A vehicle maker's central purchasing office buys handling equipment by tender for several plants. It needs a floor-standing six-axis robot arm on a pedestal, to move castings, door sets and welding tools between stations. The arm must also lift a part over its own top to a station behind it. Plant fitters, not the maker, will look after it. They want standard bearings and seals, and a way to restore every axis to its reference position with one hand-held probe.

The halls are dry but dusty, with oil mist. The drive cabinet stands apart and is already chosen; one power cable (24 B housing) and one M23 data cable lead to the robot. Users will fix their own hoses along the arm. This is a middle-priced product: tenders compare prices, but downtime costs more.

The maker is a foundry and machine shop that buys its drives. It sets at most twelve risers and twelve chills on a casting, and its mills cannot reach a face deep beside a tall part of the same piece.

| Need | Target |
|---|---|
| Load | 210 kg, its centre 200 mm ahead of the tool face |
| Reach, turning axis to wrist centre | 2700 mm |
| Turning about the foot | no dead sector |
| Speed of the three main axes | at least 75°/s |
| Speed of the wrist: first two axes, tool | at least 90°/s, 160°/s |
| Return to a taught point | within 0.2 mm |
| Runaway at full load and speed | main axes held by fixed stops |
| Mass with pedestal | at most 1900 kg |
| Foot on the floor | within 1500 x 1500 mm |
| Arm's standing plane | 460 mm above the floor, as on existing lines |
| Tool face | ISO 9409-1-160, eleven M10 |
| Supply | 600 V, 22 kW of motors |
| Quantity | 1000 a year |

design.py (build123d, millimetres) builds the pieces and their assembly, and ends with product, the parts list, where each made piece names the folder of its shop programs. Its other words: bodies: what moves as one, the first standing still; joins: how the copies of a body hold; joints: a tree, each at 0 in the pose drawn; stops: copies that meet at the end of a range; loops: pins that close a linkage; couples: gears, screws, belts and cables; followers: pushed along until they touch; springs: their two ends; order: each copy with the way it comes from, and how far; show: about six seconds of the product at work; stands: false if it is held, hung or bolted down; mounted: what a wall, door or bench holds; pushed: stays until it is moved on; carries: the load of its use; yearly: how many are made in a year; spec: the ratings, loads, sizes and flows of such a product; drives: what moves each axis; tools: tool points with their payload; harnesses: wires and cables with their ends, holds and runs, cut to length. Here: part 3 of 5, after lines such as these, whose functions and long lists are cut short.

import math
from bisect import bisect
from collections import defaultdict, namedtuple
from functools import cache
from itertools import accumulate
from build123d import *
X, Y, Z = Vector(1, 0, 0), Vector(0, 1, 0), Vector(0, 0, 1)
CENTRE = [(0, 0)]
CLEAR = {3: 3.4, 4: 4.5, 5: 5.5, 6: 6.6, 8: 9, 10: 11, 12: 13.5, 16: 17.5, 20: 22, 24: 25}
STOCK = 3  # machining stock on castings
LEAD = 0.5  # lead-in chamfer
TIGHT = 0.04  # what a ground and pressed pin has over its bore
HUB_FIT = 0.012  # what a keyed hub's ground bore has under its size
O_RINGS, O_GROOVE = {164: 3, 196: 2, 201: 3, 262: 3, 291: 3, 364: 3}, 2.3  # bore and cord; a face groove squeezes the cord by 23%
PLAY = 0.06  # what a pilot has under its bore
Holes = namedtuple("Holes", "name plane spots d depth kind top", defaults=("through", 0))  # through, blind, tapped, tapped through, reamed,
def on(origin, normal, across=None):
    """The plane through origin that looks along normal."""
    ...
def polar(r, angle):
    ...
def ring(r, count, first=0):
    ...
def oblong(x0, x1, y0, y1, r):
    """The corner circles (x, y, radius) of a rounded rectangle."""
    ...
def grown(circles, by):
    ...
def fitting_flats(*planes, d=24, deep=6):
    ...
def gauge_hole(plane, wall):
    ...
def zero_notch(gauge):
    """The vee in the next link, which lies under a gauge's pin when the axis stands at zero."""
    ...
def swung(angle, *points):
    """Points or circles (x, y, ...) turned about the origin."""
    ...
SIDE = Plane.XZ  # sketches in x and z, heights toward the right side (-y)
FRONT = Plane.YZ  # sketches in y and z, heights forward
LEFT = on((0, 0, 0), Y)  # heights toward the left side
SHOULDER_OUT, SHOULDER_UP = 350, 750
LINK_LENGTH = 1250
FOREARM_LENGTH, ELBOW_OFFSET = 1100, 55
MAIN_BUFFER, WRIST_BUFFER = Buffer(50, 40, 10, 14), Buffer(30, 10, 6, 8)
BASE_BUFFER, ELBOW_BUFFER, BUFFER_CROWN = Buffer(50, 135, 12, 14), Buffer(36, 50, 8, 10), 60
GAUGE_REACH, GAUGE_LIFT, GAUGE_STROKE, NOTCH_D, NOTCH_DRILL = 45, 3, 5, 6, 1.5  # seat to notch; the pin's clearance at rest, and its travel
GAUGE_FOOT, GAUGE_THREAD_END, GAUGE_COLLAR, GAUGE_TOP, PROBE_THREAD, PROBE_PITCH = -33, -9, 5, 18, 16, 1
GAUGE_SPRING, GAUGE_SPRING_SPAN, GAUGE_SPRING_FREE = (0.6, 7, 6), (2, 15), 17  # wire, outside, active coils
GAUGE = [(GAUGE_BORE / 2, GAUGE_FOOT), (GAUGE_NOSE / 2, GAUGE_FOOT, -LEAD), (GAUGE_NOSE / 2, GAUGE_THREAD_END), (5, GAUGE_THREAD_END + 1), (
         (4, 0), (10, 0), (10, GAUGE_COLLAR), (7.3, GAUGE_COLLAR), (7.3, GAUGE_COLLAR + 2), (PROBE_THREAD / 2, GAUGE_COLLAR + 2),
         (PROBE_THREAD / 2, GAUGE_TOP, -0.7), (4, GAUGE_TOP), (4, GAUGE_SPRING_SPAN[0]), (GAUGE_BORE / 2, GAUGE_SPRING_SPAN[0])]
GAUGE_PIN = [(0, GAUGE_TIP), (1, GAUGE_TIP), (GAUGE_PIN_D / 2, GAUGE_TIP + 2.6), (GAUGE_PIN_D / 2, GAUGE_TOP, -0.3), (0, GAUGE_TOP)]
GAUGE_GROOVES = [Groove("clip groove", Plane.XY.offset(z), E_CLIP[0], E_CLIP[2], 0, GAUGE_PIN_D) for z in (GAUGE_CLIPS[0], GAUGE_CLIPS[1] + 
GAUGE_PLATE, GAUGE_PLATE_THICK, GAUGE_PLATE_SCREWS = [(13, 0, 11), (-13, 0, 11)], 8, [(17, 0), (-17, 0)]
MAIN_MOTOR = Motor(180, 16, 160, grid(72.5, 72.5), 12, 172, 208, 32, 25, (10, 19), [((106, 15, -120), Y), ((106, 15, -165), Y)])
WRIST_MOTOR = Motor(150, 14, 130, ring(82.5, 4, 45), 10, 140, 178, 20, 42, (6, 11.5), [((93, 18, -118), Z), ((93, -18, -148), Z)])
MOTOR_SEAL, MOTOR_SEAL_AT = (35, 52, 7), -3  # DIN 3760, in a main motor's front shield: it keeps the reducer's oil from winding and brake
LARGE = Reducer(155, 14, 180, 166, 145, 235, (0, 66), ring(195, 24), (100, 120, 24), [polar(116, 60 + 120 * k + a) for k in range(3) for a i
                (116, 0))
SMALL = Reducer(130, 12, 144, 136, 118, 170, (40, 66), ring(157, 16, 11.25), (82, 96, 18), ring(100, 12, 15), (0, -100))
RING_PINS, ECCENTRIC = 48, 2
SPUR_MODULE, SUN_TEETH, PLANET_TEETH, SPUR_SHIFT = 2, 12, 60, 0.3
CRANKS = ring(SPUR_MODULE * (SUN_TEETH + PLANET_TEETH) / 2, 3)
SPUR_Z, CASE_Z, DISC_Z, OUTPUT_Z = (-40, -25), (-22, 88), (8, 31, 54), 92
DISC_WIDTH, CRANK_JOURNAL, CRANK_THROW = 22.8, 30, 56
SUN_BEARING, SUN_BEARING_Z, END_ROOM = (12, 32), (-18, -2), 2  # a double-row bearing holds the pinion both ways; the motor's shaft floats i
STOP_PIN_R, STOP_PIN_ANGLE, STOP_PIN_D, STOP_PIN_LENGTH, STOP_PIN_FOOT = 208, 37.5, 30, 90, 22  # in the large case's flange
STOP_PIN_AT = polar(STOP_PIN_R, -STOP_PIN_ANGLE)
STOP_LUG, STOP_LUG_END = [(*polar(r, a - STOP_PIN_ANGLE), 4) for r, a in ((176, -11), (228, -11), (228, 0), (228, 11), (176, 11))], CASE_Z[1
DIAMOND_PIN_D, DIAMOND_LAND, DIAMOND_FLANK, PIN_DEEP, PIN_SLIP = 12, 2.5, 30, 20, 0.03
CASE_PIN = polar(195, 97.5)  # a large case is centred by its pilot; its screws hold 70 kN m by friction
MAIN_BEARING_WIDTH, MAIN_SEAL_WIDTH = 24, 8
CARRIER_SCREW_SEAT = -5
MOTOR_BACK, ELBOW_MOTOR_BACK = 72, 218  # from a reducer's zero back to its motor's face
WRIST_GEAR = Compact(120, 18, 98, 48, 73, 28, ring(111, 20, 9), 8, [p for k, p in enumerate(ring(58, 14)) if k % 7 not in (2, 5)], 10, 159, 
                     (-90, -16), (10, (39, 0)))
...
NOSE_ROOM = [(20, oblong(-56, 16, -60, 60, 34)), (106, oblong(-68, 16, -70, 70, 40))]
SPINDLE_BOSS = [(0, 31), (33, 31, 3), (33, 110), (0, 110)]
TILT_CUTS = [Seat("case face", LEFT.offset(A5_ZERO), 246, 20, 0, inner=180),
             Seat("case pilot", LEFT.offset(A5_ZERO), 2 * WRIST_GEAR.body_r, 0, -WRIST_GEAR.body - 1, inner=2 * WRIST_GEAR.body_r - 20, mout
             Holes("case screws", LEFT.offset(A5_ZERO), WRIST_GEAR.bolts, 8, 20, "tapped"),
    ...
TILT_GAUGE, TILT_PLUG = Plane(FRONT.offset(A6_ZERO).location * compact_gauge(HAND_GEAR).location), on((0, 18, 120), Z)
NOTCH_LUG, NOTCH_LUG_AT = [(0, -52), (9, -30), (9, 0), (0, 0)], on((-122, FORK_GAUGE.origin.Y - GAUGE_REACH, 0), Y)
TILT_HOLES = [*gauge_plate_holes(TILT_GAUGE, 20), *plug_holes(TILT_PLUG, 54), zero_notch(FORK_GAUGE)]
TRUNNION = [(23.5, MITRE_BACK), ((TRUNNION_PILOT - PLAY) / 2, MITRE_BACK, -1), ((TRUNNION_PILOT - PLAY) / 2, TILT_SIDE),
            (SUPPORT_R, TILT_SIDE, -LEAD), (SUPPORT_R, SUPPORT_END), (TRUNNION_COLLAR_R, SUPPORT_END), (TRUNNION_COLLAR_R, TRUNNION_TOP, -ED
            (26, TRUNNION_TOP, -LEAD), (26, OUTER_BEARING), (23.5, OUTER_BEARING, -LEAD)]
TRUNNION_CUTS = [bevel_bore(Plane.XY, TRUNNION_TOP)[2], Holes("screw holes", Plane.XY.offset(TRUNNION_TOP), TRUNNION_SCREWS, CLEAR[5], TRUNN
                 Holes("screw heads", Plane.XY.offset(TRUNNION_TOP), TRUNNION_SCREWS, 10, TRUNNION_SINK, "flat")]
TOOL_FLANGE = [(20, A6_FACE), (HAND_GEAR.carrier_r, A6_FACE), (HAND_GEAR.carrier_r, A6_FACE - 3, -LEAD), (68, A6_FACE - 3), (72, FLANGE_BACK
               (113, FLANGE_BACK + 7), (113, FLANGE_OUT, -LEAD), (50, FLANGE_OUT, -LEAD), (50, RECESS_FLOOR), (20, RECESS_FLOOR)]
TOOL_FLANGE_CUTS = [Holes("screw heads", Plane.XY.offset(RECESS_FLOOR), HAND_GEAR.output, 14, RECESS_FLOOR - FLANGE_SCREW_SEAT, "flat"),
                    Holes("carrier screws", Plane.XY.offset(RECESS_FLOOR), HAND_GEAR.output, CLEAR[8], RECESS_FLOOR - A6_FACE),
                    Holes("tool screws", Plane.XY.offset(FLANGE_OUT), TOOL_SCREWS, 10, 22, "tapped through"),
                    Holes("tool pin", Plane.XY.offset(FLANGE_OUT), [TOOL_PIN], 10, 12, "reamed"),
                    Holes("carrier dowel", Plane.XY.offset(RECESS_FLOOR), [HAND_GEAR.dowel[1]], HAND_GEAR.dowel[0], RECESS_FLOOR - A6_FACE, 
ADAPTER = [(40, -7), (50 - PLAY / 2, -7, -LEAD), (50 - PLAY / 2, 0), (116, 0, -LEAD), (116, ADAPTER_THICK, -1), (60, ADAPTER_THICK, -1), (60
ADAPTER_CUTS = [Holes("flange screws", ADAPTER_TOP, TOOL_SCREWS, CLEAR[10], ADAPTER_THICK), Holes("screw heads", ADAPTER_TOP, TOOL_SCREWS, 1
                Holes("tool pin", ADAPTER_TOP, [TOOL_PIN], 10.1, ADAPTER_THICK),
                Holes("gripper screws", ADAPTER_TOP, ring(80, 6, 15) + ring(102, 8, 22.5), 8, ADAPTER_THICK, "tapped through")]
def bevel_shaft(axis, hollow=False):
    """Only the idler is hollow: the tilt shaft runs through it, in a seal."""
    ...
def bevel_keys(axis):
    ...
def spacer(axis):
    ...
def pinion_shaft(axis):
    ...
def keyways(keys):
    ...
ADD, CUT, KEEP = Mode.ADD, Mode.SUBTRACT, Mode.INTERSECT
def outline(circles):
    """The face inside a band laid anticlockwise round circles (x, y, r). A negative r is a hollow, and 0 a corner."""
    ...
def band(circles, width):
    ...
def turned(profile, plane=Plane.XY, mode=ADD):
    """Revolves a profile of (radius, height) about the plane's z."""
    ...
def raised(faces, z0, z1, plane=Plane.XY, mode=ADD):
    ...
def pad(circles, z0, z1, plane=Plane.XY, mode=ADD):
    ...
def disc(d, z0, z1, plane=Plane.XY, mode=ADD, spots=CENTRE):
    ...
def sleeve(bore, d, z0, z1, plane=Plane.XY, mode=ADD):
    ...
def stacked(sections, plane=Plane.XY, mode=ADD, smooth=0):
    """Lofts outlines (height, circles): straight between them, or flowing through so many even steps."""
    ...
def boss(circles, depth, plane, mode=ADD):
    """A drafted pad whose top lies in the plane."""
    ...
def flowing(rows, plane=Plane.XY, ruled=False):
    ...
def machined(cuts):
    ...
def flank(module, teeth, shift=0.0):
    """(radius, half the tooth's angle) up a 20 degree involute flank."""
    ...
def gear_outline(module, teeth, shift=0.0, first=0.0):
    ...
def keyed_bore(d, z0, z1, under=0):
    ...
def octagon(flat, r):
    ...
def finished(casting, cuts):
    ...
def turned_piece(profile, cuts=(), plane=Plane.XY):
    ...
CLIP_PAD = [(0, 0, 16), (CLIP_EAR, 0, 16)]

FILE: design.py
LID_HOLES = [Holes("socket screws", Plane.XY.offset(LID_THICK), POWER_SCREWS, 4, LID_THICK, "tapped through"),
             *[Holes("socket screws", on((*at, LID_THICK), Z), size.screws, 3, LID_THICK, "tapped through") for at, size in LID_SOCKETS.values()]]


@cache
def lid_blank():
    with BuildPart() as lid:
        pad(BOX, 0, LID_THICK)
        pad(POWER_CUTOUT, 0, LID_THICK, mode=CUT)
        for at, size in LID_SOCKETS.values():
            disc(size.neck + 0.5, 0, LID_THICK, mode=CUT, spots=[at])
        disc(CLEAR[6], 0, LID_THICK, mode=CUT, spots=LID_SCREWS)
    return lid.part


def make_box_lid():
    return finished(lid_blank(), LID_HOLES)


def make_lid_gasket():
    with BuildPart() as gasket:
        pad(GASKET, 0, GASKET_THICK)
        pad([(*corner, 0) for corner in GASKET_OPENING], 0, GASKET_THICK, mode=CUT)
        disc(CLEAR[6], 0, GASKET_THICK, mode=CUT, spots=LID_SCREWS)
    return gasket.part


def make_port_gasket():
    with BuildPart() as gasket:
        raised([band(PORT_GASKET, PORT_GASKET_WIDTH)], 0, GASKET_THICK)
    return gasket.part


def make_resolver_board():
    with BuildPart() as board:
        with BuildSketch():
            Rectangle(*BOARD_SIZE[:2])
            with Locations(*BOARD_HOLES):
                Circle(1.6, mode=CUT)
        extrude(amount=BOARD_SIZE[2])
    return board.part


# ================================================================ column
@cache
def column_skin():
    bracket = -BRACKET_FACE.origin.Y
    with BuildPart() as column:
        stacked([(-y, circles) for y, circles in CHEEK], SIDE, smooth=10)
        pad(LINK_ROOM, 300, 1000, mode=CUT)
        turned(TURNTABLE)
        stacked(WING, smooth=6)
        stacked([(bracket - TRUNNION_SEAT, BRACKET), (bracket - 6, BRACKET), (bracket, grown(BRACKET, -6))], SIDE)
        for x in FORK_RIBS:
            stacked([(-RIB_FACE, [(x, 655, 26), (x - 22, 440, 8), (x + 22, 440, 8)]),
                     (10 - COLUMN_LEFT, [(x, 655, 38), (x - 22, 440, 20), (x + 22, 440, 20)])], SIDE)
        boss(HATCH, 45, HATCH_FACE)
        boss(CHEEK_PAD, 10, CHEEK_PAD_FACE)
        for plane, r, deep in ((HOOD_BOSS, 40, 14), (EYE_BOSSES[0], 20, 40), (EYE_BOSSES[1], 18, 24)):
            turned([(0, -deep), (r + deep / 5, -deep), (r, 0), (0, 0)], plane)
    return column.part

@cache
def column_room():
    with BuildPart() as room:
        stacked([(math.copysign(COLUMN_WALL, y) - y, grown(circles, -COLUMN_WALL)) for y, circles in CHEEK], SIDE)
        pad(grown(LINK_ROOM, COLUMN_WALL - 1), 300, 1000, mode=CUT)
        disc(1000, 300, DECK + 1, mode=CUT)
        turned(GEAR_WALL, on(A2_GEAR.origin, Y), CUT)
        stacked([(700, grown(TUB_BEAD, -18)), (810, TUB_BEAD), (1000, TUB_BEAD)], mode=CUT)
    return room.part


@cache
def column_casting():
    with BuildPart() as column:
        add(column_skin())
        add(column_room(), mode=CUT)
        pad(TUB, 600, 1000, mode=CUT)
        pad(HOOD_WINDOW, -COLUMN_LEFT - 1, -150, SIDE, CUT)
        pad(HATCH_OPENING, -60, 1, HATCH_FACE, CUT)
        disc(HOSE_D + 14, -70, 0, SIDE, CUT, [HOSE_PORT])
        turned(UNDERSIDE, mode=CUT)
        pad(RISER_SLOT, 370, DECK + 30, mode=CUT)
        turned(MOTOR_BOSS, Plane.XY.offset(A1_ZERO))
        boss(oblong(-92, 92, -92, 92, 18), 16, Plane.XY.offset(A1_ZERO + MOTOR_BACK - 1))
        boss(oblong(-90, 90, -90, 90, 34), 6, Plane.XY.offset(A1_ZERO + MOTOR_BACK + STOCK))
        for plane in (A1_GEAR, A2_GEAR):
            turned(GEAR_ROOM, plane, CUT)
        sleeve(A2_LAND, 2 * LARGE.flange_r + 8, -1, 24, A2_GEAR, CUT)
        turned([(0, -30), (50, -30), (46, 0, 4), (0, 0)], BOSS_FACE)
        for face in (BRACKET_FACE, BOSS_FACE):
            turned([(0, 2), (44, 2), (38, -STOCK), (0, -STOCK)], face.offset(-TRUNNION_SEAT))
        turned([(0, -34), (15.5, -34), (14, LOCK_TOP - LOCK_SEAT), (0, LOCK_TOP - LOCK_SEAT)], TRUNNION_LOCKS[1])
        for plane in A1_PLUGS:
            turned([(0, -8), (15, -8), (13, 0), (0, 0)], plane)
        stacked(NICHE_WALL, on((*A1_NICHE, 0), Z))
        boss(CLIP_PAD, 20, LOOP_CLIP)
        boss(CLIP_PAD, 20, DECK_CLIP)
        for nose in A2_NOSES:
            pad(nose, -MAIN_BUFFER.d / 2 - 1, MAIN_BUFFER.d / 2 + 1, on((SHOULDER_OUT, A2_STOP_Y, SHOULDER_UP), -Y))
        disc(22, 480, 1000, mode=CUT, spots=[MAIN_MOTOR.bolts[0], A1_NICHE, LARGE.bolts[22]])  # ways for a straight driver
        machined(fitting_flats(*COLUMN_GAUGES, deep=30) + fitting_flats(A2_PLUG) + fitting_flats(COLUMN_DRAIN, d=19) + [A1_SCREW_FLATS])
    return column.part


def make_column():
    return finished(column_casting(), COLUMN_CUTS + BALANCER_SEAT + COLUMN_HOLES)


def make_column_hatch():
    with BuildPart() as hatch:
        pad(HATCH, 0, 2)
        disc(CLEAR[6], 0, 2, mode=CUT, spots=HATCH_SCREWS.spots)
    return hatch.part


# ================================================================ link arm
def beam(wall=0):
    """The link's sections; its sides are crowned by the draft."""
    rows = [(z + (1 if z > 0 else -1) * bool(wall), *rest) for z, *rest in BEAM]
    return [(z, grown([(x1 - r, y1 - r - 3, r), (0, y1 - r, r), (x0 + r, y1 - r - 3, r), (x0 + r, y0 + r + 3, r), (0, y0 + r, r), (x1 - r, y0 + r + 3, r)],
                      -wall)) for z, x0, x1, y0, y1, r in rows]


@cache
def link_skin():
    lug = -BALANCER_AT.Y
    with BuildPart() as link:
        stacked(beam(), smooth=9)
        turned(HEAD, on((0, 0, LINK_LENGTH), -Y))
        pad(TOP_SCOOP, -200, 200, FRONT, CUT)
        pad(LOW_SCOOP, -300, 300, FRONT, CUT)
        turned(HUB, SIDE)
        stacked([(lug - LUG_HALF, LUG), (lug + LUG_HALF - 6, LUG), (lug + LUG_HALF, grown(LUG, -6))], SIDE)
        pad(ARCH, 240, 400, SIDE, CUT)
        raised([outline(circles) for circles in STOP_LUGS], -MAIN_BUFFER.d / 2, MAIN_BUFFER.d / 2, SIDE.offset(-A2_STOP_Y))
        pad(A3_BLOCK, -A3_STOP_Y - ELBOW_BUFFER.d / 2, 226, on((0, 0, LINK_LENGTH), -Y))
        pad(GAUGE_ARM, -GAUGE_ARM_THICK, 0, LINK_GAUGE)
        for plane in LINK_PADS:
            boss(oblong(-62, 62, -22, 22, 8), 22, plane)
        for row in LINK_BOSSES:
            disc(26, -18, 0, row.plane, spots=row.spots)
    return link.part


def link_room():
    with BuildPart() as bulkhead:
        disc(1000, LINK_COLLAR[0][0], LINK_LENGTH + 2)
        stacked(LINK_COLLAR, mode=CUT)
    with BuildPart() as room:
        stacked(beam(LINK_WALL), smooth=9)
        add(bulkhead.part, mode=CUT)
    return room.part


@cache
def link_casting():
    with BuildPart() as link:
        add(link_skin())
        add(link_room(), mode=CUT)
        turned(HUB_ROOM, SIDE, CUT)
        disc(46, 172, 200, SIDE, spots=MOUTH_CORNERS)
        for circles in (ROD_ROOM, ROD_NOTCH):
            pad(circles, -BALANCER_AT.Y - LUG_SLOT, -BALANCER_AT.Y + LUG_SLOT, SIDE, CUT)
        turned(HEAD_ROOM, on((0, 0, LINK_LENGTH), -Y), CUT)
        pad(LINK_MOUTH, 355, 450, SIDE, CUT)
        disc(2 * LARGE.body_r + 8, 2 * STOCK, 40, LINK_HUB, CUT)
        disc(2 * SMALL.body_r + 7, 2 * STOCK, 40, LINK_HEAD, CUT)
        for plane in (LINK_HUB, LINK_HEAD):
            turned([(0, 10), (SEAT_RELIEF / 2, 10), (SEAT_RELIEF / 2, -6, -3), (CLAMP_HOLE / 2, -6), (CLAMP_HOLE / 2, -50), (0, -50)], plane, CUT)
        for plane in LINK_PADS:
            pad(oblong(-36, 36, -18, 18, 6), -PAD_THICK, -14, plane)
        machined(fitting_flats(A2_GAUGE.offset(-GAUGE_REACH), d=14))
    return link.part


def make_link_arm():
    return finished(link_casting(), LINK_CUTS + LINK_HOLES)


# ================================================================ counterbalance
def tie_ribs():
    return [outline([(*polar(TIE_R, a), TIE_RIB), (*polar(85, a), 60)]) for a in BOLT_GROUPS]


@cache
def barrel_skin():
    with BuildPart() as barrel:
        turned(BARREL)
        raised(tie_ribs(), BARREL_REAR - STOCK, BARREL_FRONT - 22)
        for plane in BARREL_SIDES:
            turned([(0, -20), (52, -20), (45, STOCK), (0, STOCK)], plane)
        stacked([(BARREL_R - 8, grown(BARREL_RIB, 10)), (BARREL_BAND, BARREL_RIB)], SIDE)
    return barrel.part


@cache
def barrel_casting():
    with BuildPart() as barrel:
        add(barrel_skin())
        turned(BARREL_ROOM, mode=CUT)
        for angle in BOLT_GROUPS:
            stacked([(z, swung(angle, *[(x - by, y, r) for x, y, r in FLUTE])) for z, by in FLUTE_RUN], mode=CUT)
        disc(ROD_GUIDE_SEAT - 2 * STOCK, BARREL_FLOOR - 20, BARREL_FRONT + STOCK, mode=CUT)
    return barrel.part


def make_balancer_barrel():
    return finished(barrel_casting(), BARREL_CUTS)


def make_balancer_lid():
    with BuildPart() as lid:
        disc(2 * BARREL_BAND, 0, BARREL_LID_THICK)
        raised(tie_ribs(), 0, BARREL_LID_THICK)
        disc(CLEAR[12], 0, BARREL_LID_THICK, mode=CUT, spots=TIES)
    return lid.part


def make_spring_piston():
    return turned_piece(PISTON, PISTON_CUTS)


def make_spring_seat():
    return turned_piece(SPRING_SEAT, SPRING_SEAT_CUTS)


def make_rod_guide():
    return turned_piece(ROD_GUIDE)


def make_spring_guide():
    return turned_piece(SPRING_GUIDE)


ROD_HOLES = [Holes("piston screw", on((0, 0, 0), -Z), CENTRE, 20, 44, "tapped"), Holes("rod end", Plane.XY.offset(ROD_LENGTH), CENTRE, EYE_THREAD, 52, "tapped")]


def make_balancer_rod():
    with BuildPart() as rod:
        disc(ROD_D, 0, ROD_LENGTH)
        machined(ROD_HOLES)
    return rod.part


def coil(wire, outside, _, length=SPRING_FITTED):
    with BuildPart() as spring:
        sleeve(outside - 2 * wire, outside, 0, length)
    return spring.part


def make_outer_spring():
    return coil(*OUTER_SPRING)


def make_middle_spring():
    return coil(*MIDDLE_SPRING)


def make_inner_spring():
    return coil(*INNER_SPRING, SPRING_FITTED - 2 * GUIDE_FLANGE)


def make_gauge_cartridge():
    return turned_piece(GAUGE)


def make_gauge_pin():
    return turned_piece(GAUGE_PIN, GAUGE_GROOVES)


def make_gauge_spring():
    return coil(*GAUGE_SPRING, GAUGE_SPRING_SPAN[1] - GAUGE_SPRING_SPAN[0])


GAUGE_PLATE_TOP = Plane.XY.offset(GAUGE_PLATE_THICK)
GAUGE_PLATE_HOLES = [gauge_hole(GAUGE_PLATE_TOP, GAUGE_PLATE_THICK), Holes("screw holes", GAUGE_PLATE_TOP, GAUGE_PLATE_SCREWS, CLEAR[5], GAUGE_PLATE_THICK)]


def make_gauge_plate():
    with BuildPart() as plate:
        pad(GAUGE_PLATE, 0, GAUGE_PLATE_THICK)
        machined(GAUGE_PLATE_HOLES)
    return plate.part


def make_trunnion_pin():
    return turned_piece(TRUNNION_PIN, TRUNNION_PIN_HOLES)


def make_eye_spacer():
    return turned_piece(EYE_SPACER)


def make_eye_pin():
    return turned_piece(EYE_PIN, PIN_HOLES)


# ================================================================ forearm
@cache
def forearm_skin():
    with BuildPart() as arm:
        flowing(ARM_TUBE, ARM_PLANE)
        flowing(ARM_FAN, ARM_PLANE)
        turned(ELBOW_BARREL, A3_GEAR)
        stacked([(-85, oblong(-119, 151, -119, 113, 51)), (-60, oblong(-118, 150, -118, 112, 50)), (STOCK, oblong(-100, 104, -100, 100, 26))], A3_MOTOR)
        boss(oblong(-34, 34, -16, 16, 10), 50, BRACKET_PAD)
        boss([(-10, 0, 16), (16, 0, 16)], 90, ARM_CLIP)
        boss([(24, 0, 15), (0, 8, 14), (-24, 0, 15), (0, -8, 14)], 24, ARM_TOP_PAD)
        for plane in ARM_BOSSES:
            turned([(0, -50), (19, -50), (14, 0), (0, 0)], plane)
        machined(fitting_flats(ARM_PLUG))
        pad(oblong(-15, 6, -30, 30, 0), 0, 6, ARM_GAUGE.offset(-GAUGE_REACH), CUT)
    return arm.part


@cache
def forearm_room():
    with BuildPart() as room:
        flowing(ARM_ROOM, ARM_PLANE, ruled=True)
        disc(2 * SMALL.flange_r - 2, -57, 60, A3_GEAR, CUT)
        disc(MAIN_MOTOR.pilot - 10, -80, 10, A3_MOTOR)
        disc(WRIST_MOTOR.pilot - 10, -40, 10, ARM_BACK, spots=[(0, z) for z in WRIST_MOTORS.values()])
    return room.part


@cache
def forearm_casting():
    with BuildPart() as arm:
        add(forearm_skin())
        add(forearm_room(), mode=CUT)
        turned(ELBOW_ROOM, A3_GEAR, CUT)
    return arm.part


def make_forearm():
    return finished(forearm_casting(), FOREARM_CUTS + FOREARM_HOLES)


@cache
def dog_blank():
    with BuildPart() as dog:
        sleeve(2 * DOG_R[0], 2 * DOG_R[1], 0, DOG_THICK)
        pad(DOG_ENDS, 0, DOG_THICK, mode=KEEP)
    return dog.part


def make_elbow_dog():
    return finished(dog_blank(), DOG_HOLES)


BRACKET_HOLES = [Holes("clamp screws", CLAMP_SEAT, CLAMP_SCREWS, 8, BRACKET_THICK, "tapped through")]


@cache
def bracket_blank():
    with BuildPart() as bracket:
        pad(CLAMP_BRACKET, 0, BRACKET_THICK)
        disc(CLEAR[8], 0, BRACKET_THICK, mode=CUT, spots=BRACKET_SCREWS)
    return bracket.part


def make_clamp_bracket():
    return finished(bracket_blank(), BRACKET_HOLES)


# ================================================================ wrist
def make_gear_case():
    return turned_piece(GEAR_CASE, GEAR_CASE_CUTS + CASE_PLUG_SEATS + GEAR_CASE_HOLES, FRONT)

def make_wrist_root():
    return turned_piece(WRIST_ROOT, [ROOT_GALLERY] + WRIST_ROOT_CUTS + ROLL_GAUGE_SEAT + WRIST_ROOT_HOLES, FRONT)


ROOT_AXIS = on((0, 0, -WRIST_GEAR.flange_r), X)  # the wrist root, seen from its filler cap


def make_filler_cap():
    with BuildPart() as cap:
        turned(FILLER_CAP)
        sleeve(2 * WRIST_GEAR.flange_r, 2 * (WRIST_GEAR.flange_r + ROOT_CAP_HIGH + 0.3), -50, 50, ROOT_AXIS, KEEP)
        disc(CLEAR[10], -5, 5, mode=CUT)
    return cap.part


def make_roll_flange():
    return turned_piece(A4_FLANGE, A4_FLANGE_CUTS + A4_FLANGE_HOLES, FRONT)


@cache
def fork_skin():
    with BuildPart() as fork:
        flowing(FORK_BODY)
        pad(THROAT, -A5_FACE - 3, 200, SIDE, CUT)
        for plane in A5_BUFFERS:
            turned([(0, -9), (18, -9), (16, 2), (0, 2)], plane)
        turned(FORK_NECK, FRONT)
        turned(FORK_EAR, LEFT)
        stacked([(CHEEK_IN, grown(BELT_CHEEK, -4)), (CHEEK_IN + 4, BELT_CHEEK), (COVER_FACE + STOCK, BELT_CHEEK)], SIDE)
    return fork.part


@cache
def fork_casting():
    with BuildPart() as fork:
        add(fork_skin())
        stacked(FORK_ROOM, FRONT, CUT)
        turned(FORK_MOUTH, FRONT, CUT)
        pad(CROSS_BOSS, MITRE_BACK - 4, BELT_FLOOR - 5, SIDE)
        disc(47 - 2 * STOCK, BEVEL_FLOOR + STOCK, BELT_FLOOR + 1, SIDE, CUT, CROSS_SPOTS)
        pad(BELT_ROOM, BELT_FLOOR, COVER_FACE + 10, SIDE, CUT)
        disc(22, BELT_FLOOR - 1, BELT_FLOOR + 2, SIDE, spots=[*ROLLER_SCREWS.values()])
        machined(fitting_flats(*A5_BUFFERS, d=WRIST_BUFFER.d + 4))
    return fork.part


def make_wrist_fork():
    return finished(fork_casting(), FORK_CUTS + FORK_HOLES)


@cache
def cover_casting():
    with BuildPart() as cover:
        stacked([(z, grown(BELT_CHEEK, by)) for z, by in COVER_STEPS])
        turned(COVER_DOME)
        turned(COVER_PLUG_BOSS, COVER_PLUG)
        boss(COVER_PAD, 27 + STOCK, Plane.XY.offset(27))
        stacked([(-STOCK, grown(BELT_ROOM, 1)), (22, grown(BELT_ROOM, -2))], mode=CUT)
    return cover.part


def make_belt_cover():
    return finished(cover_casting(), BELT_COVER_CUTS)


def make_centring_bush():
    return turned_piece(CENTRING_BUSH)


def make_wrist_cap():
    return turned_piece(WRIST_CAP, WRIST_CAP_CUTS)


@cache
def tilt_skin():
    with BuildPart() as body:
        turned(TILT_BARREL, LEFT)
        turned(TILT_NOSE, FRONT)
        turned(NOTCH_LUG, NOTCH_LUG_AT)
    return body.part


@cache
def tilt_casting():
    with BuildPart() as body:
        add(tilt_skin())
        disc(2 * (WRIST_GEAR.body_r - STOCK), A5_ZERO - WRIST_GEAR.body - 2, 120, LEFT, CUT)
        disc(2 * (HAND_GEAR.body_r - STOCK), A6_FLOOR + STOCK, 180, FRONT, CUT)
        turned(TILT_ROOM, LEFT, CUT)
        stacked(NOSE_ROOM, FRONT, CUT)
        turned(SPINDLE_BOSS, FRONT)
        disc(TRUNNION_PILOT - 2 * STOCK, 0, 110, SIDE, CUT)
        disc(47 - 2 * STOCK, 0, 140, FRONT, CUT)
        machined(fitting_flats(TILT_PLUG))
        stacked([(-GAUGE_PLATE_THICK, oblong(-40, 40, -12, 12, 2)), (0, oblong(-41, 41, -13, 13, 3))], TILT_GAUGE, CUT)
    return body.part


def make_tilt_body():
    return finished(tilt_casting(), TILT_CUTS + TILT_HOLES)


def make_tilt_trunnion():
    return turned_piece(TRUNNION, TRUNNION_CUTS)


def make_tool_flange():
    return turned_piece(TOOL_FLANGE, TOOL_FLANGE_CUTS)


def make_adapter_plate():
    return turned_piece(ADAPTER, ADAPTER_CUTS)


def make_short_bevel_shaft():
    return turned_piece(bevel_shaft("A6"), keyways(bevel_keys("A6")))


def make_long_bevel_shaft():
    return turned_piece(bevel_shaft("A5"), keyways(bevel_keys("A5")))


def make_idler_shaft():
    return turned_piece(bevel_shaft("A6", hollow=True), keyways(bevel_keys("A6")))


def make_short_spacer():
    return turned_piece(spacer("A6"))


def make_long_spacer():
    return turned_piece(spacer("A5"))


def pinion(axis):
    with BuildPart() as shaft:
        turned(pinion_shaft(axis))
        sleeve(2 * COLLAR_R, 2 * TRANSFER_TIP + 2, TRANSFER_AT[axis], TRANSFER_AT[axis] + TRANSFER_WIDTH, mode=CUT)
        raised([gear_outline(TRANSFER_MODULE, TRANSFER_TEETH)], TRANSFER_AT[axis], TRANSFER_AT[axis] + TRANSFER_WIDTH)
        machined([*keyways([PINION_KEY]), PINION_GROOVE])
    return shaft.part


def make_roll_pinion():
    return pinion("A4")


def make_tilt_pinion():
    return pinion("A5")


def wheel(bore):
    with BuildPart() as gear:
        raised([gear_outline(TRANSFER_MODULE, TRANSFER_TEETH)], 0, TRANSFER_WIDTH)
        disc(bore, 0, TRANSFER_WIDTH, mode=CUT)
        chamfer([e for e in gear.edges().filter_by(GeomType.CIRCLE) if e.is_closed], LEAD)
        keyed_bore(bore, 0, TRANSFER_WIDTH)
    return gear.part


def make_roll_wheel():
    return wheel(INPUT_D)


def make_tilt_wheel():
    return wheel(20)


def plain_rod(span):
    return [(0, span[0]), (ROD_R, span[0], -0.3), (ROD_R, span[1], -0.3), (0, span[1])]


def make_tilt_tube():
    return turned_piece(TILT_TUBE, keyways(TUBE_KEYS))


def make_core_shaft():
    return turned_piece(plain_rod(CORE_SPAN), [*keyways(CORE_KEYS), *map(shaft_groove, CORE_CLIPS)])


def make_tilt_shaft():
    return turned_piece(plain_rod(TILT_ROD_SPAN), [*keyways(TILT_ROD_KEYS), *map(shaft_groove, TILT_ROD_CLIPS)])


# ================================================================ bought parts
def hexagon(flats):
    return [(*polar(flats / math.sqrt(3), 60 * k), 0) for k in range(6)]


def ring_piece(bore, d, z0, z1):
    with BuildPart() as piece:
        sleeve(bore, d, z0, z1)
    return piece.part


def make_screw(d, length):
    """ISO 4762."""
    head, key = {3: (5.5, 2.5), 4: (7, 3), 5: (8.5, 4), 6: (10, 5), 8: (13, 6), 10: (16, 8), 12: (18, 10), 16: (24, 14), 20: (30, 17)}[d]
    with BuildPart() as screw:
        turned([(0, -length), (d / 2, -length, -0.6), (d / 2, 0), (head / 2, 0), (head / 2, d, -d / 12), (0, d)])
        pad(hexagon(key), 0.45 * d, d, mode=CUT)
    return screw.part


def make_bolt(d, length):
    """ISO 4017, or DIN 6921 with its flange."""
    flats, high, flange = {6: (10, 6.6, 14.2), 24: (36, 15, 0)}[d]
    with BuildPart() as bolt:
        turned([(0, -length), (d / 2, -length, -0.6), (d / 2, 0), (0, 0)])
        pad(hexagon(flats), 0, high)
        if flange:
            turned([(0, 0), (flange / 2, 0), (flange / 2, 1.1), (0.48 * flats, 2.1), (0, 2.1)])
        turned([(0.6 * flats, high - 0.06 * flats), (0.6 * flats, high), (0.48 * flats, high)], mode=CUT)
    return bolt.part


def make_lock_nut():
    """ISO 8675 M30 x 2."""
    with BuildPart() as nut:
        pad(hexagon(46), 0, 15)
        disc(EYE_THREAD, 0, 15, mode=CUT)
    return nut.part


def make_shear_screw(d, length):
    """As it stays once its hexagon has sheared off: a smooth cone."""
    return turned_piece([(0, -length), (d / 2, -length, -0.6), (d / 2, 0), (0.85 * d, 0), (0.55 * d, 0.6 * d), (0, 0.6 * d)])


def make_set_screw():
    """ISO 4026 M6 x 8."""
    with BuildPart() as screw:
        turned([(0, -SET_SCREW), (3, -SET_SCREW, -0.6), (3, 0), (0, 0)])
        pad(hexagon(3), -3, 0, mode=CUT)
    return screw.part


def make_dowel(d, length):
    return turned_piece([(0, 0), (d / 2, 0, -1), (d / 2, length, -1), (0, length)])


def make_diamond_pin():
    """A round shank, and a head whose lands look along y."""
    shank, head, land = (DIAMOND_PIN_D + HUB_FIT) / 2, (DIAMOND_PIN_D - PLAY) / 2, DIAMOND_LAND / 2
    ridge = land + head * math.tan(math.radians(DIAMOND_FLANK))
    relief = [(land, -head, 0), (DIAMOND_PIN_D, -head, 0), (DIAMOND_PIN_D, head, 0), (land, head, 0), (ridge, 0, 0)]
    with BuildPart() as pin:
        turned([(0, 0), (shank, 0, -1), (shank, PIN_DEEP), (head, PIN_DEEP), (head, 2 * PIN_DEEP, -LEAD), (0, 2 * PIN_DEEP)])
        for angle in (0, 180):
            pad(swung(angle, *relief), PIN_DEEP, 2 * PIN_DEEP, mode=CUT)
    return pin.part


def make_o_ring(bore):
    with BuildPart() as seal:
        Torus((bore + O_RINGS[bore]) / 2, O_RINGS[bore] / 2)
    return seal.part


def o_groove(bore, z):
    sleeve(bore - 1, bore + 7, z, z + O_GROOVE, mode=CUT)


def make_bearing_ring(size, inner):
    bore, d, width = BEARINGS[size]
    race = bore + 0.32 * (d - bore)
    return ring_piece(bore, race, 0, width) if inner else ring_piece(race + 0.2, d, 0, width)


def make_needle_bearing_cup():
    with BuildPart() as cup:
        Cylinder(NEEDLE_BEARING_OD / 2, NEEDLE_BEARING_L)
        fillet(cup.edges().filter_by(GeomType.CIRCLE), 0.8 * NEEDLE_BEARING_WALL)  # drawn and rolled over
        Cylinder(NEEDLE_BEARING_OD / 2 - NEEDLE_BEARING_WALL, NEEDLE_BEARING_L - 2 * NEEDLE_BEARING_WALL, mode=Mode.SUBTRACT)
        Cylinder(NEEDLE_BEARING_BORE / 2 + 0.2 * NEEDLE_BEARING_NEEDLE, NEEDLE_BEARING_L, mode=Mode.SUBTRACT)  # the lips keep the cage in
    return Pos(0, 0, NEEDLE_BEARING_L / 2) * cup.part


def make_needle_bearing_needles():
    middle, room = (NEEDLE_BEARING_BORE + NEEDLE_BEARING_NEEDLE) / 2, NEEDLE_BEARING_L - 2 * NEEDLE_BEARING_WALL
    with BuildPart() as needles:
        Cylinder(middle + 0.25 * NEEDLE_BEARING_NEEDLE, room - 0.2)  # the cage
        Cylinder(middle - 0.2 * NEEDLE_BEARING_NEEDLE, room, mode=Mode.SUBTRACT)
        with PolarLocations(middle, NEEDLE_BEARING_N):
            Cylinder(NEEDLE_BEARING_NEEDLE / 2 - 0.01, room - 0.4 * NEEDLE_BEARING_NEEDLE - 0.6)
    return Pos(0, 0, NEEDLE_BEARING_L / 2) * needles.part


def make_circlip(bore):
    groove, thick, _ = CIRCLIPS[bore]
    with BuildPart() as clip:
        sleeve(groove - 8, groove - 0.1, 0, thick)
        pad(oblong(0, groove, -6, 6, 0), 0, thick, mode=CUT)
    return clip.part


def make_shaft_clip(groove, thick, outside, gap):
    with BuildPart() as clip:
        sleeve(groove, outside, 0, thick)
        pad(oblong(0, outside, -gap / 2, gap / 2, 0), 0, thick, mode=CUT)
    return clip.part


def make_key(name):
    _, width, high, length = KEYS[name]
    with BuildPart() as key:
        with BuildSketch():
            SlotOverall(length, width)
        extrude(amount=high)
    return key.part


def motor_inside(motor):
    """Bore of the housing, and where winding, brake and resolver end along the shaft."""
    return motor.body - 22, -0.58 * motor.length, -0.76 * motor.length, 14 - motor.length


@cache
def make_motor_housing(main):
    motor = MAIN_MOTOR if main else WRIST_MOTOR
    flange, half, shield = motor.flange / 2, motor.body / 2, -0.8 * motor.length
    bore, _, brake, end = motor_inside(motor)
    with BuildPart() as housing:
        pad(oblong(-half, half, -half, half, 12), shield, -motor.plate)
        raised([outline([(x, y, motor.screw + 2), (1.5 * x, 1.5 * y, motor.screw + 26)]) for x, y in motor.bolts], shield, -motor.plate, mode=CUT)
        pad(oblong(-flange, flange, -flange, flange, 16), -motor.plate, 0)
        stacked([(-motor.length, octagon(half - 14, 8)), (6 - motor.length, octagon(half - 7, 12)), (shield, octagon(half - 5, 12))])
        turned([(0, -motor.length - 9), (20, -motor.length - 9, -2), (20, -1), ((motor.pilot - PLAY) / 2, -1), ((motor.pilot - PLAY) / 2, 4, -1), (0, 4)])
        for z in (shield + 14, -motor.plate - 12):  # seams between the stator and its end shields
            raised([band(oblong(-half, half, -half, half, 12), 1.2)], z, z + 1, mode=CUT)
        for at in ring(half - 24, 4, 45):  # the sunk screws of the resolver's cover
            head = on((*at, -motor.length), Z)
            sleeve(8.5, 11, 0, 5, head, CUT)
            pad(hexagon(4), 0, 3, head, CUT)
        for at, out in motor.sockets:
            socket = on(at, out)
            disc(28, -36, 0, socket)
            pad(oblong(-30, 0, -13, 13, 0), -38, -12, socket)
            sleeve(17, 23, -12, 0, socket, CUT)
        disc(CLEAR[motor.screw], -motor.plate, 0, mode=CUT, spots=motor.bolts)
        turned([(0, 5), (17.6, 5), (17.6, -4), (36, -4), (36, -22), (bore / 2, -22), (bore / 2, brake), (31, brake), (31, end), (0, end)], mode=CUT)
        if main:
            o_groove(164, -O_GROOVE)
            disc(MOTOR_SEAL[1], MOTOR_SEAL_AT, MOTOR_SEAL_AT + MOTOR_SEAL[2], mode=CUT)
    return housing.part


@cache
def make_motor_rotor(main):
    motor = MAIN_MOTOR if main else WRIST_MOTOR
    bore, winding, _, end = motor_inside(motor)
    magnets = 0.3 * bore - 0.7
    with BuildPart() as rotor:
        turned([(0, end + 1), (17.47, end + 1), (17.47, winding + 10), (magnets, winding + 10), (magnets, -34), (17.47, -34), (17.47, 2), (motor.shaft / 2, 2),
                (motor.shaft / 2, motor.stub, -1), (0, motor.stub)])
        pad(oblong(0, motor.key[1], -motor.key[0] / 2, motor.key[0] / 2, 0), 7, motor.stub - 2)
    return rotor.part


def make_motor_ring(main, part):
    bore, winding, brake, end = motor_inside(MAIN_MOTOR if main else WRIST_MOTOR)
    return ring_piece(*{"stator": (0.6 * bore, bore, winding, -24), "brake": (36, bore, brake, winding - 4), "front bearing": (35, 72, -21, -4),
                        "rear bearing": (35, 62, brake - 14, brake),
                        "resolver": (36, 62, end + 1, brake - 15)}[part])


def make_reducer_case(size, stop_lug=False):
    rear, front = CASE_Z
    with BuildPart() as case:
        body = size.body_r - PLAY / 2
        turned([(size.bearing_r, rear), (body, rear, -1), (body, size.flange[0]), (size.flange_r, size.flange[0], -2), (size.flange_r, size.flange[1], -2),
                (body, size.flange[1]), (body, front, -1),
                (size.bearing_r, front), (size.bearing_r, DISC_Z[2] + 2), (size.pins_r, DISC_Z[2] + 2), (size.pins_r, DISC_Z[0] - 2),
                (size.bearing_r, DISC_Z[0] - 2)])
        disc(size.pin_d, DISC_Z[0], DISC_Z[2], spots=ring(size.pins_r, RING_PINS))
        if size is LARGE:
            disc(16, 0, 30, mode=CUT, spots=size.bolts)
            o_groove(364, 0)
            turned([(212, 12), (227, 12), (227, 66), (184, 66), (184, 36), (212, 36)], mode=CUT)
            disc(DIAMOND_PIN_D, 0, PIN_DEEP, mode=CUT, spots=[CASE_PIN])
        else:
            disc(CLEAR[12], *size.flange, mode=CUT, spots=size.bolts)
            for at, d in DOG_PINS:
                disc(d, size.flange[1] - PIN_DEEP, size.flange[1], mode=CUT, spots=[at])
            o_groove(291, size.flange[0])
        if stop_lug:
            pad(STOP_LUG, 35, STOP_LUG_END)
            disc(STOP_PIN_D + 12, 10, size.flange[1], spots=[STOP_PIN_AT])
            disc(STOP_PIN_D, STOP_PIN_FOOT, STOP_LUG_END, mode=CUT, spots=[STOP_PIN_AT])
    return case.part


def carrier_posts(size, room=0):
    inner, outer, spread = size.post
    return [outline([(*polar(r, 60 + 120 * k + a), 10 + room) for r, a in ((inner, -spread), (outer, -spread), (outer, 0), (outer, spread), (inner, spread))])
            for k in range(3)]


def make_reducer_carrier(size):
    r = size.carrier_r - PLAY / 2
    with BuildPart() as carrier:
        sleeve(SUN_BEARING[1] - 4, 2 * r, CASE_Z[0], DISC_Z[0] - 0.5)
        disc(SUN_BEARING[1], *SUN_BEARING_Z, mode=CUT)
        raised(carrier_posts(size), DISC_Z[0] - 0.5, DISC_Z[2] + 0.5)
        turned([(0, DISC_Z[2] + 0.5), (r, DISC_Z[2] + 0.5), (r, OUTPUT_Z, -1), (0, OUTPUT_Z)])
        disc(CRANK_JOURNAL + PLAY, CASE_Z[0], 76, mode=CUT, spots=CRANKS)
        disc(9, DISC_Z[2], OUTPUT_Z, mode=CUT, spots=[size.drain])
        if size is LARGE:
            for bore in (201, 262):
                o_groove(bore, OUTPUT_Z - O_GROOVE)
            disc(CLEAR[16], CASE_Z[0], OUTPUT_Z, mode=CUT, spots=size.output)
            disc(26, CASE_Z[0], CARRIER_SCREW_SEAT, mode=CUT, spots=size.output)
        else:
            disc(16, OUTPUT_Z - 28, OUTPUT_Z, mode=CUT, spots=size.output)
            disc(12, OUTPUT_Z - 15, OUTPUT_Z, mode=CUT, spots=[size.drain])
    return carrier.part


def make_cycloid_disc(size, way):
    """47 lobes roll in 48 pins; way is the side to which its eccentrics point."""
    points, count = [], 10 * (RING_PINS - 1)
    for k in range(count):
        lobe = math.tau * k / 10
        t = math.degrees(lobe - 0.45 * math.sin(lobe)) / (RING_PINS - 1)
        pin, throw = Vector(*polar(size.pins_r, t)), Vector(*polar(ECCENTRIC, RING_PINS * t))
        points.append((pin - throw - (pin - throw * RING_PINS).normalized() * (size.pin_d / 2 + 0.15)) * way)
    points.append(points[0])
    with BuildPart() as wheel_:
        raised([Face(Wire([Edge.make_three_point_arc(*points[k:k + 3]) for k in range(0, count, 2)]))], 0, DISC_WIDTH)
        raised(carrier_posts(size, ECCENTRIC + 0.6), 0, DISC_WIDTH, mode=CUT)
        disc(CRANK_THROW + 0.1, 0, DISC_WIDTH, mode=CUT, spots=CRANKS + CENTRE)
    return wheel_.part


@cache
def make_crank():
    with BuildPart() as crank:
        disc(CRANK_JOURNAL, SPUR_Z[1], 75.9)
        disc(CRANK_THROW, *DISC_Z[:2], spots=[(ECCENTRIC, 0)])
        disc(CRANK_THROW, *DISC_Z[1:], spots=[(-ECCENTRIC, 0)])
        raised([gear_outline(SPUR_MODULE, PLANET_TEETH, -SPUR_SHIFT)], *SPUR_Z)
    return crank.part


def make_input_pinion(back):
    with BuildPart() as shaft:
        turned([(0, 6 - back), (ELBOW_SEAL[0] / 2, 6 - back, -1), (ELBOW_SEAL[0] / 2, SPUR_Z[0] - 1), (0, SPUR_Z[0] - 1)])
        keyed_bore(MAIN_MOTOR.shaft, -back, MAIN_MOTOR.stub + END_ROOM - back)
        raised([gear_outline(SPUR_MODULE, SUN_TEETH, SPUR_SHIFT, 180 / SUN_TEETH)], SPUR_Z[0] - 1, CASE_Z[0] - END_ROOM)
        disc(SUN_BEARING[0] + 4, SPUR_Z[1], SUN_BEARING_Z[1] + 2)
        sleeve(SUN_BEARING[0] - PLAY, SUN_BEARING[1], SUN_BEARING_Z[0] - PLAY, SUN_BEARING_Z[1] + PLAY, mode=CUT)
    return shaft.part


def make_main_bearing(size):
    return ring_piece(2 * size.carrier_r, 2 * size.bearing_r, 0, MAIN_BEARING_WIDTH)


def lip_seal(shaft_r, r, z0, z1):
    """Its lip is drawn free, inside the shaft's size."""
    width = z1 - z0
    return turned_piece([(r, z0), (r, z1), (shaft_r + 0.5, z1), (shaft_r - width / 6, z0 + 0.7 * width), (shaft_r - width / 6, z0 + 0.2 * width),
                         (shaft_r + 0.5, z0)])


def make_main_seal(size):
    return lip_seal(size.carrier_r, size.bearing_r, CASE_Z[1] - MAIN_SEAL_WIDTH, CASE_Z[1])


def make_shaft_seal(shaft, seat, width):
    return lip_seal(shaft / 2, seat / 2 + 0.1, 0, width)


def make_compact_case(size):
    body = size.body_r - PLAY / 2
    with BuildPart() as case:
        turned([(INPUT_D / 2 + 0.05, -size.body), (body, -size.body, -1), (body, 0), (size.flange_r, 0, -LEAD), (size.flange_r, size.flange, -1),
                (size.carrier_r + 15, size.flange), (size.carrier_r + 15, -6),
                (size.carrier_r + 1, -6), (size.carrier_r + 1, 6 - size.body), (INPUT_D / 2 + 0.05, 6 - size.body)])
        disc(CLEAR[size.screw], 0, size.flange, mode=CUT, spots=size.bolts)
        o_groove(size.o_ring, 0)
        disc(CLEAR[8], -GAUGE_REACH, 0, compact_gauge(size), CUT)
        disc(12, -size.body, 6 - size.body, mode=CUT, spots=ring(size.carrier_r - 12, 6, 30))  # lubricant ways
    return case.part

def make_compact_carrier(size):
    with BuildPart() as carrier:
        turned([(0, 7 - size.body), (size.carrier_r - PLAY / 2, 7 - size.body), (size.carrier_r - PLAY / 2, size.face, -1), (0, size.face)])
        disc(CARRIER_BORE, -size.body, size.face if size is WRIST_GEAR else 4, mode=CUT)
        disc(size.output_screw, size.face - 22, size.face, mode=CUT, spots=size.output)
        disc(size.dowel[0] + PIN_SLIP, size.face - DOWEL_DEEP, size.face, mode=CUT, spots=[size.dowel[1]])
        machined([zero_notch(compact_gauge(size))])
    return carrier.part


def make_compact_bearing(size):
    return ring_piece(2 * size.carrier_r, 2 * size.carrier_r + 30, -6, 10)


def make_compact_seal(size):
    return lip_seal(size.carrier_r, size.carrier_r + 15, 10, size.flange)


def make_compact_input(axis):
    size = HAND_GEAR if axis == "A6" else WRIST_GEAR
    rear, front = {"A4": (TRANSFER_AT["A4"] - A4_ZERO, 0), "A5": (-48, INPUT_PLUG), "A6": (-48, 0)}[axis]
    with BuildPart() as shaft:
        turned([(0, rear), ((INPUT_D + TIGHT) / 2, rear, -LEAD), ((INPUT_D + TIGHT) / 2, 6.1 - size.body), (21.95, 6.1 - size.body), (21.95, front), (0, front)])
        if axis == "A4":
            pad(oblong(12, 19, -5, 5, 0), rear + 1, rear + TRANSFER_WIDTH)
            sleeve(30, 40, rear + TRANSFER_WIDTH, rear + TRANSFER_WIDTH + 5)
            disc(26, rear, 0, mode=CUT)
        elif axis == "A5":
            keyed_bore(12, rear, 0, -PLAY / 2)
            disc(16, front - 12.5, front, mode=CUT)
        else:
            keyed_bore(20, rear, 0, HUB_FIT)
    return shaft.part


def make_mitre_gear(bore):
    """The apex of its pitch cone is the origin."""
    pitch, s = MITRE_MODULE * MITRE_TEETH / 2, math.sqrt(0.5)
    cone = pitch / s
    small = 1 - MITRE_FACE / cone
    side = flank(MITRE_MODULE, MITRE_TEETH / s)
    side = [(side[0][0] - 1, side[0][1]), *side[1:]]
    flat = [polar(r, -a) for r, a in side] + [polar(r, a) for r, a in side[::-1]]
    heel = [Vector(pitch + (u - cone) * s, v, pitch - (u - cone) * s) for u, v in flat]
    root = (pitch - 1.25 * MITRE_MODULE * s, pitch + 1.25 * MITRE_MODULE * s)
    tooth = Solid.make_loft([Wire.make_polygon([p * scale_ for p in heel]) for scale_ in (small, 1)], True)
    with BuildPart() as gear:
        turned([(0, MITRE_TOE), (root[0] * (small - 0.02), MITRE_TOE), (root[0] * 1.02, root[1] * 1.02), (17, 28), (17, MITRE_BACK - 2),
                (14, MITRE_BACK), (0, MITRE_BACK)])
        with PolarLocations(0, MITRE_TEETH):
            add(tooth)
        disc(MITRE_TIP, MITRE_TOE, MITRE_BACK, mode=KEEP)
        keyed_bore(bore, 0, MITRE_BACK, HUB_FIT)
    return gear.part


def belt_teeth(count, room=0.0):
    """(along, height over the pitch line) of the corners of AT10 teeth."""
    corners = ((-3.7 - room, -0.9), (-2.5 - room, -3.4 - room), (2.5 + room, -3.4 - room), (3.7 + room, -0.9))
    return [((k + 0.5) * BELT_PITCH + u, h) for k in range(count) for u, h in corners]


def make_pulley(bore, first=0, flanged=False):
    with BuildPart() as pulley:
        pad([(*polar(PULLEY_R + h, first + math.degrees(s / PULLEY_R)), 0) for s, h in belt_teeth(PULLEY_TEETH, 0.1)], 1, PULLEY_WIDTH - 1)
        for z in (0, PULLEY_WIDTH - 1):
            disc(84 if flanged else 70, z, z + 1)
        keyed_bore(bore, 0, PULLEY_WIDTH, HUB_FIT)
    return pulley.part


def make_roller_eccentric():
    with BuildPart() as eccentric:
        disc(18, 0, 3)
        disc(ROLLER_HUB, 3, ROLLER_GRIP, spots=[(ROLLER_THROW, 0)])
        pad(hexagon(ROLLER_KEY), -9, 0, on((ROLLER_THROW + 7, 0, ROLLER_GRIP), Z), CUT)
        disc(CLEAR[6], 0, ROLLER_GRIP, mode=CUT)
    return eccentric.part


def make_belt_roller():
    return ring_piece(ROLLER_HUB + PLAY, ROLLER_D, 3.5, 3.5 + BELT_WIDTH + 2)


def make_roller_spacer():
    return ring_piece(CLEAR[6], 16, 0, PULLEY_AT["A5"] - PULLEY_AT["A6"])


def make_belt(axis):
    span = -CROSS_AT[axis]
    half = span + math.pi * PULLEY_R
    side = math.copysign(1, ROLLER_SCREWS[axis][1])
    roller = ROLLER_SCREWS[axis][0] + side * ROLLER_THROW

    def point(s, h):
        run = s % half
        x, y = (run - span, -PULLEY_R - h) if run < span else polar(PULLEY_R + h, math.degrees((run - span) / PULLEY_R) - 90)
        x, y = (x, y) if s < half else (-span - x, -y)
        bulge = min(1, x / (roller + 2), (span + x) / (span + roller - 2)) if run < span and y * side > 0 else 0
        return x, y + side * bulge * ROLLER_THROW, 0

    back = [(0, 0, PULLEY_R + 0.9), (roller, ROLLER_SCREWS[axis][1], ROLLER_D / 2 + 4.4), (-span, 0, PULLEY_R + 0.9)]
    with BuildPart() as belt:
        pad(back if side > 0 else back[::-1], 0, BELT_WIDTH)
        pad([point(*corner) for corner in belt_teeth(round(2 * half / BELT_PITCH))], 0, BELT_WIDTH, mode=CUT)
    return belt.part


def make_joint_cup(bore):
    """The closed outer half of a fixed joint."""
    track = TRACK_R + TRACK_PLAY
    with BuildPart() as cup:
        with Locations((0, 0, CUP_BALL)):
            Sphere(CUP_R)
        turned([(0, 0), (bore / 2 + 4, 0, -1.5), (bore / 2 + 4, 10), (18, 10), (18, CUP_BALL), (0, CUP_BALL)])
        with Locations((0, 0, CUP_BALL)):
            Sphere(BALL_R, rotation=(0, 0, 45), mode=CUT)
        turned([(0, CUP_BALL), (9, CUP_BALL), (12, CUP_LENGTH), (CUP_R, CUP_LENGTH), (CUP_R, CUP_BALL + CUP_R + 1), (0, CUP_BALL + CUP_R + 1)], mode=CUT)
        for plane in (FRONT, SIDE):
            pad([(0, CUP_BALL + 3.5, track), (0, CUP_BALL - 3.5, track)], -TRACK_REACH - 1, TRACK_REACH + 1, plane, CUT)
        keyed_bore(bore, 0, CUP_BORE + 2, -PLAY / 2)
        turned([(0, 0), (bore / 2 + 1, 0), (0, bore / 2 + 1)], mode=CUT)
        disc(6, 0, 19, CUP_SCREW, CUT)
    return cup.part


def make_drive_shaft(length):
    neck = [(0, 0), (SHAFT_NECK, 0), (SHAFT_NECK, BOOT_LENGTH + 2), (12.5, BOOT_LENGTH + 12)]
    with BuildPart() as shaft:
        turned(neck + [(r, length - z) for r, z in neck[::-1]])
        with Locations((0, 0, 0), (0, 0, length)):
            Sphere(BALL_R - PLAY, rotation=(0, 0, 90))
        disc(2 * TRACK_R, -TRACK_REACH, TRACK_REACH, FRONT, spots=[(0, 0), (0, length)])
    return shaft.part


def make_joint_boot():
    """About the joint's centre; banded to the cup and to the shaft's neck, it keeps the grease in."""
    folds = [(19, 16.5), (14, 22), (19, 27), (12, 32), (16, 36), (SHAFT_NECK + 2, 40)]
    with BuildPart() as boot:
        Sphere(CUP_R + 2)
        disc(3 * CUP_R, 0, folds[0][1] + 0.5, mode=KEEP)
        turned([(0, folds[0][1]), *folds, (SHAFT_NECK + 2, BOOT_LENGTH), (0, BOOT_LENGTH)])
        Sphere(CUP_R, mode=CUT)
        turned([(0, 10), *[(r - 2, z) for r, z in folds], (SHAFT_NECK, BOOT_LENGTH), (0, BOOT_LENGTH)], mode=CUT)
    return boot.part


def make_rod_end():
    """Eye about z, shank toward -x."""
    with BuildPart() as eye:
        pad([(0, 0, 36.5), (-26, 0, 17)], -9.5, 9.5)
        disc(EYE_THREAD, -EYE_SHANK, -32, FRONT)
        disc(EYE_BALL + PLAY, -9.5, 9.5, mode=CUT)
    return eye.part


def make_trunnion_bush():
    return turned_piece([(TRUNNION_D / 2, 0), (TRUNNION_BUSH / 2, 0, -LEAD), (TRUNNION_BUSH / 2, BUSH_LENGTH), (BUSH_FLANGE_D / 2, BUSH_LENGTH),
                         (BUSH_FLANGE_D / 2, BUSH_LENGTH + BUSH_FLANGE), (TRUNNION_D / 2, BUSH_LENGTH + BUSH_FLANGE, 2)])


def make_pin_cap():
    skirt, rim = TRUNNION_BUSH / 2 + 0.04, PIN_CAP_D / 2 - 0.3
    return turned_piece([(0, 0), (skirt - 2, 0), (skirt - 2, -5), (skirt, -5, -1), (skirt, 0), (rim, 0), (rim, PIN_CAP_SINK + 0.5, 1), (0, PIN_CAP_SINK + 0.5)])


def make_bellows():
    length, folds = round(EYE_AT - BARREL_FRONT - EYE_NECK - 4), 7
    wall = [(40 if k % 2 else 27, 2 + (length - 8) * k / (2 * folds)) for k in range(2 * folds + 1)]
    return turned_piece([(25, 0), (52, 0), (52, 2), *wall, (24, length), (ROD_D / 2, length), (ROD_D / 2, length - 5), *[(r - 3, z) for r, z in wall[::-1]]],
                        [Holes("screw holes", Plane.XY.offset(2), BELLOWS_SCREWS, CLEAR[5], 2)])


def make_hose_clip(d):
    centre = [(CLIP_EAR, d / 2 + CLIP_THICK)]
    with BuildPart() as clip:
        pad(oblong(-11, CLIP_EAR, -12, 12, 0), 0, 2 * CLIP_THICK)
        disc(d + 2 * CLIP_THICK - 0.2, -12, 12, SIDE, spots=centre)
        disc(d, -12, 12, SIDE, CUT, centre)
        disc(CLEAR[8], 0, 2 * CLIP_THICK, mode=CUT)
    return clip.part


def hose_ring(bore):
    with BuildPart() as holder:
        pad([(0, HOLDER_HIGH, bore / 2 + 6), (-30, 0, 0), (30, 0, 0)], -13, 13, SIDE)
        disc(bore, -13, 13, SIDE, CUT, [(0, HOLDER_HIGH)])
        disc(6, 0, 18, mode=CUT, spots=HOLDER_SCREWS)
    return holder.part


def make_hose_holder():
    return hose_ring(HOSE_D)


def make_hose_guide():
    """The hose slides and turns in it as the elbow moves."""
    return hose_ring(HOSE_D + 12)


def make_hose_clamp():
    with BuildPart() as clamp:
        pad([(42, 2 * CLAMP_HIGH - 6, 6), (-42, 2 * CLAMP_HIGH - 6, 6), (-48, 0, 0), (48, 0, 0)], -16, 16, SIDE)
        disc(HOSE_D, -16, 16, SIDE, CUT, [(0, CLAMP_HIGH)])
        disc(CLEAR[8], 0, 2 * CLAMP_HIGH, mode=CUT, spots=CLAMP_SCREWS)
    return clamp.part


def make_port_grommet():
    with BuildPart() as grommet:
        pad(grown(CABLE_PORT, 0.8), -GROMMET_THICK, 0)
        disc(LOOP_HOSE_D, -GROMMET_THICK, 0, mode=CUT, spots=[GROMMET_AT[:2]])
    return grommet.part


def make_power_socket():
    with BuildPart() as socket:
        pad(POWER_SOCKET, 0, 5)
        pad(oblong(-59, 59, -19, 19, 5), 5, 29)
        pad(grown(POWER_CUTOUT, -0.5), -16, 0)
        pad(grown(POWER_CUTOUT, -1), 14, 29, mode=CUT)
        disc(CLEAR[4], 0, 5, mode=CUT, spots=POWER_SCREWS)
    return socket.part


def make_signal_socket(size):
    shell = size.thread / 2
    with BuildPart() as socket:
        pad(oblong(-size.flange, size.flange, -size.flange, size.flange, 3), 0, 3)
        disc(size.neck, -10, 0)
        turned([(0, 1), (shell, 1), (shell, size.high), (shell - 2, size.high), (shell - 2, size.high - 10), (0, size.high - 10)])
        disc(CLEAR[3], 0, 3, mode=CUT, spots=size.screws)
    return socket.part


def make_standoff():
    with BuildPart() as standoff:
        pad(hexagon(5.5), 0, STANDOFF)
        disc(3, -6, 0)
        disc(3, 2, STANDOFF, mode=CUT)
    return standoff.part


def make_screw_plug(d, length=12, rim=2.5):
    with BuildPart() as plug:
        turned([(0, -length), (d / 2, -length, -0.6), (d / 2, 0), (d / 2 + rim, 0), (d / 2 + rim, 3), (0, 3)])
        pad(hexagon(d / 2), -4, 3, mode=CUT)
    return plug.part


def make_gauge_cap():
    return turned_piece([(PROBE_THREAD / 2, GAUGE_COLLAR), (10, GAUGE_COLLAR), (10, GAUGE_TOP + 4, 2), (0, GAUGE_TOP + 4), (0, GAUGE_TOP + 1),
                         (PROBE_THREAD / 2, GAUGE_TOP + 1)])


def make_hand_hole_cap():
    return turned_piece([(0, 1), (33.5, 1), (33.5, -20), (34.4, -20), (35.6, -17), (35, -16), (35, 0), (52, 0), (52, 4), (30, 7, 60), (0, 7)])


def make_buffer(size):
    return turned_piece([(0, -size.length), (size.stud / 2, -size.length, -0.6), (size.stud / 2, 0), (size.d / 2 - 0.1, 0), (size.d / 2 - 0.1, size.high, 2), (0, size.high)])


def make_crush_buffer(size):
    r = size.d / 2 - 0.1
    with BuildPart() as buffer:
        with Locations((0, 0, size.high - BUFFER_CROWN)):
            Sphere(BUFFER_CROWN)
        disc(2 * r - 4, size.high - 8, size.high + 1, mode=KEEP)
        turned([(0, -size.length), (size.stud / 2, -size.length, -0.6), (size.stud / 2, 0), (r, 0), (r, size.high - 5, 1), (0, size.high - 5)])
    return buffer.part


# ================================================================ places, bodies, joints and order of assembly
ROBOT = Location((0, 0, PEDESTAL_HIGH), (0, 0, -90))
LINK = ROBOT * Pos(SHOULDER_OUT, 0, SHOULDER_UP)
ARM = LINK * Pos(0, 0, LINK_LENGTH - ELBOW_OFFSET)
WRIST = ARM * Pos(FOREARM_LENGTH, 0, 0)
BALANCER = ROBOT * on(BALANCER_AT, ROD_PIN - BALANCER_AT, Y.cross(ROD_PIN - BALANCER_AT)).location
ALONG, RIGHTWARD, LEFTWARD = (WRIST * plane.location for plane in (FRONT, SIDE, LEFT))
OVER, HALF_TURN = Rot(180, 0, 0), Rot(0, 0, 180)
PLACES, BODIES, JOINS, JOINTS, COUPLES, COILS, ORDER = defaultdict(list), defaultdict(list), [], [], [], [], []


def up(z):
    return Pos(0, 0, z)


def spot(place, *point):
    return [round(v, 4) for v in (place * Pos(*point or (0, 0, 0))).position]


def way(place, direction=Z):
    return [round(v, 7) for v in (place * Pos(Vector(direction))).position - place.position]


def put(piece, body, place):
    PLACES[piece].append(place)
    BODIES[body].append(f"{piece}-{len(PLACES[piece])}")
    return BODIES[body][-1]


def step(steps, names, place, *moves):
    """The moves lead from the copies' place outward, in that place's axes."""
    if len(moves) > 1:
        steps.append({"put": names, "path": [way(place, move) for move in moves]})
    else:
        steps.append({"put": names, "from": way(place, moves[0].normalized()), "travel": moves[0].length} if moves and steps else {"put": names})


def fit(steps, piece, body, place, *moves, press=None):
    name = put(piece, body, place)
    step(steps, [name], place, *moves)
    if press:
        JOINS.append([name, press, "press"])
    return name


def group(steps, name, inner, place, *moves):
    steps.append({"group": name, "steps": inner})
    step(steps, ["@" + name], place, *moves)


def screws(steps, size, body, place, spots=CENTRE):
    step(steps, [put("Screw " + size, body, place * Pos(*at)) for at in spots], place, Z * (int(size.partition("x")[2]) + 2))
